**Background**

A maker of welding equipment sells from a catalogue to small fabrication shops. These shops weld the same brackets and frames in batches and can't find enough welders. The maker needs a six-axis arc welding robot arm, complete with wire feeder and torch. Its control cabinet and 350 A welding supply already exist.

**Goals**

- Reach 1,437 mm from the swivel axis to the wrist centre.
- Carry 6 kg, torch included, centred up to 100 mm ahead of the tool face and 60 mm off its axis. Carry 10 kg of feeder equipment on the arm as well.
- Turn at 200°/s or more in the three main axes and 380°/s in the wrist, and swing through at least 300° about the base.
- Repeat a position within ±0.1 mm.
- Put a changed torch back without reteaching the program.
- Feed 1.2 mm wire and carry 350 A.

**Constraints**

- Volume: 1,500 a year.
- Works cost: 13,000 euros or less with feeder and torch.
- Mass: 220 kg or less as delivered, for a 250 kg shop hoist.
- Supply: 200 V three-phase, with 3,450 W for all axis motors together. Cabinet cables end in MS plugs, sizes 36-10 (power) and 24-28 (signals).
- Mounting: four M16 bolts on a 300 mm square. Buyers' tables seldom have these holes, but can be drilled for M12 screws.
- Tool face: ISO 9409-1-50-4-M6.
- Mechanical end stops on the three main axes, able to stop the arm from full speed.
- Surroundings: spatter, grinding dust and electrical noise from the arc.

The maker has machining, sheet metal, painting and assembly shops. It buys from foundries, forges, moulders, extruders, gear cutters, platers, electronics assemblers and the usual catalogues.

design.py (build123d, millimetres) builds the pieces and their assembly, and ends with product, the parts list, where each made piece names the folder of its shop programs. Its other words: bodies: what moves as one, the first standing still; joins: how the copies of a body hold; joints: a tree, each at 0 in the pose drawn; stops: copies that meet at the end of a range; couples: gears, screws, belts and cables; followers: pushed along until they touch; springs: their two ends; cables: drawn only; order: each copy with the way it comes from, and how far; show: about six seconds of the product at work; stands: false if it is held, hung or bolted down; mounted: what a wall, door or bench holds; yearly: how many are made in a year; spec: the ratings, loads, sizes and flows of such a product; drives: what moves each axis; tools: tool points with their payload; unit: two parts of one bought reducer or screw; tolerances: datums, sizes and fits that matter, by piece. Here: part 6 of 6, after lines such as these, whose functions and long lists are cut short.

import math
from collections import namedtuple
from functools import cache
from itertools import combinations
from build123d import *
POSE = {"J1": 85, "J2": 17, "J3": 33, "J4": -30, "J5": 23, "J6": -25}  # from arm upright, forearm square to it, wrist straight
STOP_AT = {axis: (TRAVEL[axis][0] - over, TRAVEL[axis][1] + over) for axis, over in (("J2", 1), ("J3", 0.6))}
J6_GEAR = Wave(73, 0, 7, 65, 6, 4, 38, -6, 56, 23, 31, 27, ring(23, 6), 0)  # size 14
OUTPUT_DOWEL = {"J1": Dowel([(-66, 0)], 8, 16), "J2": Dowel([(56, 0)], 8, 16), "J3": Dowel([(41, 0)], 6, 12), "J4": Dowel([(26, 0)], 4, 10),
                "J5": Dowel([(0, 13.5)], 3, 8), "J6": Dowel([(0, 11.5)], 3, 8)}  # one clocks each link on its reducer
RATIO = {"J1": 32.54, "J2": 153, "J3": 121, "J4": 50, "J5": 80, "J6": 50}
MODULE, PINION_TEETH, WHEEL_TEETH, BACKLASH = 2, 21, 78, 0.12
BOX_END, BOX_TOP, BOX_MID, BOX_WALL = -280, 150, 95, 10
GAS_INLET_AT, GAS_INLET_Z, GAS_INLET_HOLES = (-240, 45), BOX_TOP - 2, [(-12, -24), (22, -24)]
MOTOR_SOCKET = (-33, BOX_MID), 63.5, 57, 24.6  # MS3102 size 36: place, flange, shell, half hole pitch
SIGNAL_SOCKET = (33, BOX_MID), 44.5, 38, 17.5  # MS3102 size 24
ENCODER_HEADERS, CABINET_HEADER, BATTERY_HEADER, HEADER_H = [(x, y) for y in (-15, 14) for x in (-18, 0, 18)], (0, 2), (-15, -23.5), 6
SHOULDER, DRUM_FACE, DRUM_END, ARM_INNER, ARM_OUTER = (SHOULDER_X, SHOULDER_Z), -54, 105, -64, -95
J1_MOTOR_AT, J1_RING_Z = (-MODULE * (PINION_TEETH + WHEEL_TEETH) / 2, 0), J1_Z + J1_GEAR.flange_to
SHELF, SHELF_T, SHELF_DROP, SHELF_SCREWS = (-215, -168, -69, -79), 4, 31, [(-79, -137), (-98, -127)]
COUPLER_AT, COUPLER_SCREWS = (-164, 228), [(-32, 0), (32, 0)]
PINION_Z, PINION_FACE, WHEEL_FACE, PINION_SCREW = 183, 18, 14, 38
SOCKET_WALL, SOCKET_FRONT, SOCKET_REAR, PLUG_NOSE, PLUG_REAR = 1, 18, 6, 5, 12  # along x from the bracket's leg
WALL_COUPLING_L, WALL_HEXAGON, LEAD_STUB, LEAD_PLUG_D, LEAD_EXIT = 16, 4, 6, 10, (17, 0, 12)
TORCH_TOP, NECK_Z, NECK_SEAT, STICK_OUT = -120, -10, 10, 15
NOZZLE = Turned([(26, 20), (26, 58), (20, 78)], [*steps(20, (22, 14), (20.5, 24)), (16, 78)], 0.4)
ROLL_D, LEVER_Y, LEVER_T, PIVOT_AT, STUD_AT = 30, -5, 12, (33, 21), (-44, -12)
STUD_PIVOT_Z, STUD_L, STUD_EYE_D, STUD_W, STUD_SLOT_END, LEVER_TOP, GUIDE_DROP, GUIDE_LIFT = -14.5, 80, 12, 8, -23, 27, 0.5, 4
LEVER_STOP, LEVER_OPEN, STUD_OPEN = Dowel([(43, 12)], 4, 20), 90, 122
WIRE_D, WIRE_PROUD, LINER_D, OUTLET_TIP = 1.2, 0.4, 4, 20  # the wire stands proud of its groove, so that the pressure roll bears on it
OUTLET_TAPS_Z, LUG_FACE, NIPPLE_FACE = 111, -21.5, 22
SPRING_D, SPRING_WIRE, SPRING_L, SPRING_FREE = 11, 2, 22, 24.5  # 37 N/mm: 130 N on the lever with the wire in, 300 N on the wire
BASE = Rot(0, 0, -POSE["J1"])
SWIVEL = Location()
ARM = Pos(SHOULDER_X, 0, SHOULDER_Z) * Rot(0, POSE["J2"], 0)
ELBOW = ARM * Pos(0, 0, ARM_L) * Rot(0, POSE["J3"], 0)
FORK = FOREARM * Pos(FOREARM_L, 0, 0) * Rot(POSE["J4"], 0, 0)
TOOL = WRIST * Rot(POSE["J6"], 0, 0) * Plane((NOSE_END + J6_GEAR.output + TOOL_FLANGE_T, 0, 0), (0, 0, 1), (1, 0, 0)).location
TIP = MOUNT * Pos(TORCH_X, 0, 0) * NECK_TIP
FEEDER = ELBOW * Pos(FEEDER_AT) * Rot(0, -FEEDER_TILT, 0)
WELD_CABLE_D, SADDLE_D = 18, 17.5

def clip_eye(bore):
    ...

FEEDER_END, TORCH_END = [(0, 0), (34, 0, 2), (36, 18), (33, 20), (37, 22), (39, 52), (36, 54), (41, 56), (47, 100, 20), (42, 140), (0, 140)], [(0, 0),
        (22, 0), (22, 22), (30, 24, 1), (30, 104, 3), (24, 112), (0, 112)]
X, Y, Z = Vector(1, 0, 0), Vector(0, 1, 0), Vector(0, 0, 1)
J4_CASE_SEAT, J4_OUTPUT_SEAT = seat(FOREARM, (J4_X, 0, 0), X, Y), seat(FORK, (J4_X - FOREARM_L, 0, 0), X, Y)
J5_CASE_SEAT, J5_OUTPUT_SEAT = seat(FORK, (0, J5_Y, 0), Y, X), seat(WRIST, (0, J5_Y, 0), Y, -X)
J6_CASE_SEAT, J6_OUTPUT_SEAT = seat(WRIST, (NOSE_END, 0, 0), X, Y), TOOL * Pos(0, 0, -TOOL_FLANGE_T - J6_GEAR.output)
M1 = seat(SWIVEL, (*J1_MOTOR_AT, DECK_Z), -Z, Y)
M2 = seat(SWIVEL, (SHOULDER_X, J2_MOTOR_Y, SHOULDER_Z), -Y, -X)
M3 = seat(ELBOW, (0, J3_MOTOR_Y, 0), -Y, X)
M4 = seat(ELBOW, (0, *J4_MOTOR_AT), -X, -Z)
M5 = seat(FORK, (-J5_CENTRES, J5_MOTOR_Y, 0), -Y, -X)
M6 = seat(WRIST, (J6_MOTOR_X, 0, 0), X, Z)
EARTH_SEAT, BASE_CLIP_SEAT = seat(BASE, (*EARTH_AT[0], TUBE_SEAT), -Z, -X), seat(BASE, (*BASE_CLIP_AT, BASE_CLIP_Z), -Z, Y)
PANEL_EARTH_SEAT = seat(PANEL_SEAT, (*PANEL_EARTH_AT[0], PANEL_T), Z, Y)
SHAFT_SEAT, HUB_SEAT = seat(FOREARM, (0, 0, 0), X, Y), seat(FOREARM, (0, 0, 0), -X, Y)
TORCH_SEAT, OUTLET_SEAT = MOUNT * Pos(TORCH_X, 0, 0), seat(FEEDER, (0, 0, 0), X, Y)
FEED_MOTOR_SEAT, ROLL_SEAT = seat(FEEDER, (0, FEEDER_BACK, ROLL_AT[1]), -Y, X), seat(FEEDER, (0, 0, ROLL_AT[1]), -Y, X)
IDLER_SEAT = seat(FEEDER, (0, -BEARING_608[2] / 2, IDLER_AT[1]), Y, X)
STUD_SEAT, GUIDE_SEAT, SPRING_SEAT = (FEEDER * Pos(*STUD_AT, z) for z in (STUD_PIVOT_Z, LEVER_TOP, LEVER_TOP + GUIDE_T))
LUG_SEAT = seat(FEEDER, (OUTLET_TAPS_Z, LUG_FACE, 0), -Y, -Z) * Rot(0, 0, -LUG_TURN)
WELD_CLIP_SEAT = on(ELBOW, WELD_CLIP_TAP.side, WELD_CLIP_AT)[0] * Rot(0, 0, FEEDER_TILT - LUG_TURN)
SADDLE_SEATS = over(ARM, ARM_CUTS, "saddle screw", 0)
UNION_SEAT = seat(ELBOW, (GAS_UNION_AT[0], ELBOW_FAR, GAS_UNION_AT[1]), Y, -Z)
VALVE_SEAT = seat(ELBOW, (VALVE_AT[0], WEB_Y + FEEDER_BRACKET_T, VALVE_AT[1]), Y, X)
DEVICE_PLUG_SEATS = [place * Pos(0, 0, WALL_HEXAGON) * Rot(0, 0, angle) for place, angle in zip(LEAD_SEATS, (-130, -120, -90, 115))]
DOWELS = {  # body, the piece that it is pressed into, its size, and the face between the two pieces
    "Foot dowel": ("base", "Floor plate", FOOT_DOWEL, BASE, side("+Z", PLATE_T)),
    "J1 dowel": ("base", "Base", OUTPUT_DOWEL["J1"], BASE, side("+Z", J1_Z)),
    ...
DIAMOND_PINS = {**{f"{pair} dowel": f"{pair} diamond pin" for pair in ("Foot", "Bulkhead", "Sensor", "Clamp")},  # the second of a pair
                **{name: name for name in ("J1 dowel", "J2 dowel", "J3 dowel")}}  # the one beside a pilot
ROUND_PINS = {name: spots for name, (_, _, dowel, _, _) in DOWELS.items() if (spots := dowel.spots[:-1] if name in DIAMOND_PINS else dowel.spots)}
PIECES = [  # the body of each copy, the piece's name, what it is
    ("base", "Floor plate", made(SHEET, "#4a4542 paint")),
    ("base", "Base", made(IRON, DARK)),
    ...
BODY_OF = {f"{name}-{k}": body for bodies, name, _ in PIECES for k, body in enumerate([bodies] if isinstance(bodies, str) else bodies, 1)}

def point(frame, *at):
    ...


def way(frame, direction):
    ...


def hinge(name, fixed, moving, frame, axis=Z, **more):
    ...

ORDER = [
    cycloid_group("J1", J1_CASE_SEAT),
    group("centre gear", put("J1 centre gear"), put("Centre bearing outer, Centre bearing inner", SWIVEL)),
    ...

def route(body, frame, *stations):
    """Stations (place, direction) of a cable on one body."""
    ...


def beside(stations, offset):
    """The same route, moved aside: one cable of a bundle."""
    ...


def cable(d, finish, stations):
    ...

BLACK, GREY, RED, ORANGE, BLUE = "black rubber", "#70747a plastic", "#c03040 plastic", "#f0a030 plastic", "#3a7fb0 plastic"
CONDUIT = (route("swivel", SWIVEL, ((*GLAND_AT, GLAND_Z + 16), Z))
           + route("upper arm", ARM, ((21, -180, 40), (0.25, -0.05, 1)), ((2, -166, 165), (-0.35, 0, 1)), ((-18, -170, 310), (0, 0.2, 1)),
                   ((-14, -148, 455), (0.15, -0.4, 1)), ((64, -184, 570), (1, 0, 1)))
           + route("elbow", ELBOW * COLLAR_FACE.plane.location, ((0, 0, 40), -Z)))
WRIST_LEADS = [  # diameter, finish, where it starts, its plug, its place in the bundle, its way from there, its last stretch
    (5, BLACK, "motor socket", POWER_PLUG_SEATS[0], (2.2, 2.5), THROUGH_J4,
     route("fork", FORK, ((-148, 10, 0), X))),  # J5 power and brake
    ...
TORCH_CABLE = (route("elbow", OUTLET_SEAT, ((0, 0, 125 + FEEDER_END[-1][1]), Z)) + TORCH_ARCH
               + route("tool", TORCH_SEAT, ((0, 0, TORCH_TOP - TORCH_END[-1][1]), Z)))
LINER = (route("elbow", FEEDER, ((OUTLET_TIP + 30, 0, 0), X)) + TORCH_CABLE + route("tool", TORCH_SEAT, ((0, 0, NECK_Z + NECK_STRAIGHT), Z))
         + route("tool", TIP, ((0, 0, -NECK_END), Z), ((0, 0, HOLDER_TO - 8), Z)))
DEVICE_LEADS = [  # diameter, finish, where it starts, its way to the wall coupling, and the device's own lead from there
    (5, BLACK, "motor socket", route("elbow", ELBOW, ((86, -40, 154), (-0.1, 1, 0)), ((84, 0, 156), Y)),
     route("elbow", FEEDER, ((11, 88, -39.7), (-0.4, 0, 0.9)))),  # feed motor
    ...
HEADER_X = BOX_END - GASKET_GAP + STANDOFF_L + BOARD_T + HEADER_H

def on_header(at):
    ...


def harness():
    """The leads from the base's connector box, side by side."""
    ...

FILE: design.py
# Supply rails, each fused in the cabinet, whose two-channel stop circuit (emergency stop, gate, enabling switch) cuts motor power, brake release, arc and wire:
#   200 V three-phase from six amplifiers, by the motor socket: J1 6.6 A (20 peak), J2 8.2 A (25), each on two pins a phase; J3 4.1 A (12); J4 and J5 1.6 A; J6 1.1 A.
#   Earth: from the motor socket by one wire to a screw in the base and by another to a screw in the connector plate, which bonds the
#   sockets' shells; and by a core of each power lead to that motor's frame and the casting under it.
#   24 V 3 A brake release from the safety board, in each motor's power lead; the brakes close by spring.
#   5 V 1 A and six RS-485 pairs by the signal socket to the encoder board, and from there by a lead to each encoder; the 3.6 V pack keeps their counts.
#   Each encoder lead is screened: its drain wire has a pole on its header and on the wrist plug. The board joins these to the cabinet
#   cable's screen, and by its four plated holes and brass spacers to the earthed connector plate.
#   24 V 4 A from the feeder board to the feed motor, and 24 V 0.2 A from an output to the gas valve, by the motor socket.
#   The feed motor's encoder, and the shock sensor on a 24 V stop input, by the signal socket.
#   Motor socket, 48 pins: 24 phases, 12 brakes, 6 motor earths, base earth, plate earth, 2 feed motor, 2 valve. Signal socket, 22 of 24 pins:
#   12 data, 2 supply, 1 screen, 5 feeder encoder with its screen, 2 shock sensor. In the elbow, J5 and J6 each have a power plug and an
#   encoder plug; feed motor, its encoder, gas valve and shock sensor each have a coupling in the wall.
#   Welding current, 350 A at 36 V: coupler, cable along the upper arm, lug, wire outlet, torch cable, torch body, neck, contact tip; it returns through the work.
CABLES = [
    *harness(),
    cable(4, GREY, route("base", BASE, ((BOX_END + 7.5, *SIGNAL_SOCKET[0]), X), ((BOX_END + 21, 19, BOX_MID), -Y), ((BOX_END + 21, 6, BOX_MID), -Y),
          ((HEADER_X, -9, BOX_MID), X), ((HEADER_X + 21, 12, BOX_MID), Y), (on_header(CABINET_HEADER), -X))),  # signal socket to board
    cable(3.5, "#7fae2e plastic", route("base", BASE, ((BOX_END + 7.5, MOTOR_SOCKET[0][0] - 12, BOX_MID - 14), X),
                                        ((-172, -38, 78), X)) + route("base", EARTH_SEAT, ((16, 0, 5), -X))),  # earth
    cable(3.5, "#7fae2e plastic", route("base", BASE, ((BOX_END + 7.5, MOTOR_SOCKET[0][0] + 8, BOX_MID + 20), X), ((BOX_END + 21, -12, BOX_MID + 20), Y),
                                        ((BOX_END + 12, 1, BOX_MID + 16), (-0.9, 0.2, -0.4))) + route("base", PANEL_EARTH_SEAT, ((16, 0, 5), -X))),  # the panel's earth
    *[cable(d, finish, route("elbow", plug, ((0, 0, -PLUG_REAR), -Z)) + beside(stations, place) + last)
      for d, finish, _, plug, place, stations, last in WRIST_LEADS],
    *[cable(d, finish, route("elbow", plug, (LEAD_EXIT, X)) + outside) for (d, finish, _, _, outside), plug in zip(DEVICE_LEADS, DEVICE_PLUG_SEATS)],
    cable(38, "#1c1a22 plastic", CONDUIT),
    cable(42, "#2a2c38 plastic", TORCH_CABLE),
    cable(LINER_D - 0.2, "steel", LINER),  # wire liner; the gas flows round it
    cable(WIRE_D, "copper", route("elbow", FEEDER, ((-150, 0, 0), X), ((0, 0, WIRE_PROUD - WIRE_D / 2), X), ((OUTLET_TIP - 8, 0, 0), X)) + LINER
          + route("tool", TIP, ((0, 0, NOZZLE.outside[-1][1] + STICK_OUT), Z))),  # welding wire
    cable(WELD_CABLE_D, BLACK, route("swivel", SWIVEL, ((COUPLER_AT[0] + 24, SHELF[1] - 22, COUPLER_AT[1]), X), ((20, -190, 226), X), ((130, -188, 335), Z))
          + [station for place in SADDLE_SEATS for station in route("upper arm", place, (clip_eye(SADDLE_D), -Y))]
          + route("elbow", ELBOW, ((-48, -134, 8), (-0.25, 0.45, 1))) + route("elbow", WELD_CLIP_SEAT, (clip_eye(SADDLE_D), Y))
          + route("elbow", LUG_SEAT, ((40, 0, 9), -X))),  # welding current
    cable(15, RED, route("elbow", UNION_SEAT, ((24, 0, 19), X)) + route("elbow", ELBOW, ((110, 75, -25), (-0.2, 0, -1)),
            ((5, 72, -138), (-1, 0, -0.2)), ((-150, 40, -50), (-0.3, -0.15, 1)),
          ((-128, 30, 130), (0.25, 0.1, 1)), ((-45, 70, 208), (1, 0.1, 0.15))) + route("elbow", VALVE_SEAT, ((-13, 0, 38), X))),  # gas to the valve
    cable(8, BLUE, route("elbow", VALVE_SEAT, ((13, 0, 38), X)) + route("elbow", ELBOW, ((135, 42, 285), Z),
            ((98, 36, 325), (-1, -0.15, -0.1))) + route("elbow", FEEDER, ((OUTLET_TAPS_Z, NIPPLE_FACE + 16, 0), -Y))),  # gas to the outlet
    cable(14, ORANGE, route("base", BASE, ((GAS_INLET_AT[0] - 54, GAS_INLET_AT[1] + 10, GAS_INLET_Z + 11), -X), ((-405, 66, 70), -Z),
                            ((-388, 66, 8), (0.5, 0, -1))))]  # gas from the cylinder

product = {
    "name": "Six-axis arc welding robot, 6 kg, 1437 mm",
    "yearly": 1500,
    "pieces": {name: piece if "bought" in piece else {"folder": name.lower().replace(" ", "_"), **piece} for _, name, piece in PIECES},
    "bodies": {body: [copy for copy in BODY_OF if BODY_OF[copy] == body] for body in BODY_OF.values()},
    "joins": [["Lip seal-1", "Swivel body-1", "press"], ["Access plug-1", "Access cover-1", "snap"], ["Fork end cap-1", "Wrist fork-1", "press"],
              ["Roll shaft bearing outer-1", "Bulkhead-1", "press"], ["Roll shaft bearing inner-1", "Roll pulley-1", "press"],
              ["Hood grommet-1", "Swivel body-1", "press"], ["Bulkhead grommet-1", "Bulkhead-1", "press"],
              ["Sleeve grommet-1", "Cable sleeve-1", "press"], ["J1 bumper-1", "J1 stop pin-1", "press"],
              ["Wrist bearing inner-1", "Wrist journal-1", "press"], ["Cable sleeve-1", "Wrist fork-1", "glue"],
              *[[f"{name}-{k + 1}", f"{DOWELS[name][1]}-1", "press"] for name, spots in ROUND_PINS.items() for k in range(len(spots))],
              *[[f"{diamond}-1", f"{DOWELS[name][1]}-1", "press"] for name, diamond in DIAMOND_PINS.items()],
              *[[f"{name}-{k}", "Plug bracket-1", "snap"] for name in ("Wrist socket", "Wrist encoder socket") for k in (1, 2)],
              *[[f"Well plug-{k}", "Base-1", "press"] for k in (1, 2, 3, 4)], *[[f"Deck plug-{k}", "Swivel body-1", "press"] for k in (1, 2, 3)],
              ["Centre bearing inner-1", "J1 centre gear-1", "press"],
              ["Roll coupling-1", "Roll shaft-1", "clamp"], ["Roll coupling-1", "J4 wave generator-1", "clamp"],
              ["Stud pivot-1", "Feeder frame-1", "press"], ["Torch sleeve-1", "Torch body-1", "glue"], ["Torch key-1", "Torch body-1", "glue"]],
    # The ranges are the bare arm's. Stops back up J1, J2 and J3 both ways. The controller keeps the torch off the floor and the arm:
    # the torch's cable end would meet the forearm at 79 degrees of J5, so J5 is interlocked at 75 degrees toward the torch's side
    # until J6 has turned the torch 35 degrees or more out of that plane
    "joints": [
        hinge("J1", "base", "swivel", Pos(0, 0, J1_RING_Z)), hinge("J2", "swivel", "upper arm", ARM * Pos(0, DRUM_FACE, 0), Y),
        hinge("J3", "upper arm", "elbow", ELBOW * Pos(0, DRUM_FACE, 0), Y), hinge("J4", "elbow", "fork", J4_CASE_SEAT),
        hinge("J5", "fork", "wrist", FORK, Y), hinge("J6", "wrist", "tool", J6_CASE_SEAT),
        hinge("J1 centre gear", "swivel", "J1 centre gear", Pos(0, 0, PINION_Z)), hinge("J1 rotor", "swivel", "J1 rotor", M1, -Z),
        hinge("J2 rotor", "swivel", "J2 rotor", M2, -Z), hinge("J3 rotor", "elbow", "J3 rotor", M3),
        hinge("J4 shaft", "elbow", "J4 shaft", SHAFT_SEAT), hinge("J4 rotor", "elbow", "J4 rotor", M4, -Z),
        hinge("J5 input", "fork", "J5 input", J5_CASE_SEAT), hinge("J5 rotor", "fork", "J5 rotor", M5, -Z),
        hinge("J6 rotor", "wrist", "J6 rotor", M6),
        hinge("wire feed", "elbow", "feed roll", FEED_MOTOR_SEAT, -Z),
        hinge("tension stud", "elbow", "tension stud", STUD_SEAT, X, range=[0, STUD_OPEN], holds_by=["Spring guide-1", "Pressure lever-1"]),
        {"name": "spring guide", "type": "slide", "on": "tension stud", "moves": "spring guide", "at": point(GUIDE_SEAT, 0, 0, 0),
         "axis": way(GUIDE_SEAT, Z), "range": [-GUIDE_DROP, GUIDE_LIFT]},
        hinge("pressure lever", "elbow", "pressure lever", FEEDER * Pos(PIVOT_AT[0], LEVER_Y, PIVOT_AT[1]), Y, range=[0, LEVER_OPEN],
              after={"tension stud": STUD_OPEN}),
        hinge("pressure roll", "pressure lever", "pressure roll", IDLER_SEAT)],
    "stops": [*[{"joint": axis, "at": round(at - POSE[axis], 1), "between": ["Upper arm-1", bumper]}
                for axis, bumpers in (("J2", ("J2 rear bumper-1", "J2 bumper-1")), ("J3", ("J3 bumper-1", "J3 bumper-2")))
                for at, bumper in zip(STOP_AT[axis], bumpers)],
              {"joint": "pressure lever", "at": 0, "between": ["Pressure roll outer-1", "Feed roll-1"]},  # with no wire in
              {"joint": "pressure lever", "at": LEVER_OPEN, "between": ["Pressure lever-1", "Lever stop-1"]},
              *[{"joint": "tension stud", "at": at, "between": ["Stud spacer-1", "Feeder frame-1"]} for at in (0, STUD_OPEN)]],
    "followers": [{"joint": "spring guide", "between": ["Spring guide-1", "Pressure lever-1"], "toward": -1}],
    "springs": [{"copy": "Pressure spring-1", "from": ["spring guide", point(SPRING_SEAT, 0, 0, 0)],
                 "to": ["tension stud", point(SPRING_SEAT, 0, 0, SPRING_L)]}],
    "couples": [
        {"follows": "J1 centre gear", "drive": "J1", "ratio": -RATIO["J1"], "between": ["J1 centre gear-1", "J1 reducer carrier-1"], "unit": True},
        {"follows": "J1 rotor", "drive": "J1 centre gear", "ratio": -WHEEL_TEETH / PINION_TEETH, "between": ["J1 pinion-1", "J1 centre gear-1"]},
        *[{"follows": f"{axis} rotor", "drive": axis, "ratio": RATIO[axis], "between": [f"{axis} input gear-1", f"{axis} reducer carrier-1"],
           "unit": True} for axis in ("J2", "J3")],
        *[{"follows": body, "drive": axis, "ratio": -RATIO[axis], "between": [f"{axis} wave generator-1", f"{axis} flexspline-1"], "unit": True}
          for axis, body in (("J4", "J4 shaft"), ("J5", "J5 input"), ("J6", "J6 rotor"))],
        {"follows": "J4 rotor", "drive": "J4 shaft", "between": ["Pulley-1", "Roll pulley-1"], "belt": "J4 belt-1"},
        {"follows": "J5 rotor", "drive": "J5 input", "between": ["Pulley-2", "Plain pulley-1"], "belt": "J5 belt-1"},
        # At work the wire lies between the two rolls, lifts the lever by 0.7 degrees and turns the pressure roll
        {"follows": "pressure roll", "drive": "wire feed", "between": ["Pressure roll outer-1", "Feed roll-1"], "friction": True}],
    # Each rating is the lesser of the reducer's and of the motor's through its gearing (cycloidal 0.8 efficient, strain wave 0.7).
    # J2's motor gives 502 N m; its reducer is rated 465 N m at the mean 10 rpm of a welding cycle (412 at 15 rpm)
    "drives": [*[{"joint": axis, "by": [f"{axis} stator-1", f"{axis} rotor-1"], "rated": rated, "peak": peak, "speed": speed, "brake": True}
                 for axis, rated, peak, speed in (
        ("J1", 309, 920, 225), ("J2", 465, 1029, 225), ("J3", 167, 412, 225), ("J4", 25, 56, 425), ("J5", 26.8, 56, 425), ("J6", 7, 23, 629))],
        {"joint": "wire feed", "by": ["Feed motor-1", "Feed motor shaft-1"], "rated": 2, "peak": 5, "speed": 1300, "brake": False}],
    "tools": [{"on": "Tool flange-1", "at": point(TOOL, 0, 0, 0), "payload_kg": 6}],  # the torch is part of the 6 kg, not extra to it
    "tolerances": {"Tool flange": {"features": [  # the dowel hole is set out from the probed recess, so that both go on at once
        {"at": [0, 0, -1.5], "d": J6_GEAR.output_d, "size": "H7", "position": 0.02},
        {"at": [*OUTPUT_DOWEL["J6"].spots[0], 2], "size": "H7", "position": 0.02}]}},
    "cables": CABLES,
    "order": ORDER,
    "show": [{"move": {"J1": -60, "J2": -25, "J3": -20, "J4": 30, "J5": 55, "J6": 25}, "seconds": 1.3},
             {"move": {"J1": -25, "J2": 0, "J3": 0, "J4": 30, "J5": 17, "J6": -60}, "seconds": 1.1},
             {"move": {"J1": 0, "J4": 0, "J5": 0, "J6": 0, "wire feed": 1440}, "seconds": 2.2, "steady": True},
             {"move": {"J1": -175, "J2": -30, "J3": -35, "J4": 120, "J5": 40, "J6": 115}, "seconds": 1.5},
             {"move": {"J1": 0, "J2": 0, "J3": 0, "J4": 0, "J5": 0, "J6": 0}, "seconds": 1.5}],
    "stands": False,
    "mounted": ["Floor plate-1"],
    "spec": {"grams": 170000 + 20000 + 5500,
             "volts": 200, "watts": 3450,  # the six servo motors
             "loads": [{"on": "Tool flange-1", "newtons": 60}, {"on": "Elbow housing-1", "newtons": 100}],  # payload, and feeder equipment
             "flows": [{"of": "shielding gas", "bar": 0.2, "in": point(TORCH_SEAT, 0, 0, TORCH_TOP - TORCH_END[-1][1] + 3),
                        "out": point(TIP, 7, 0, 70), "bore": 2}]},
}
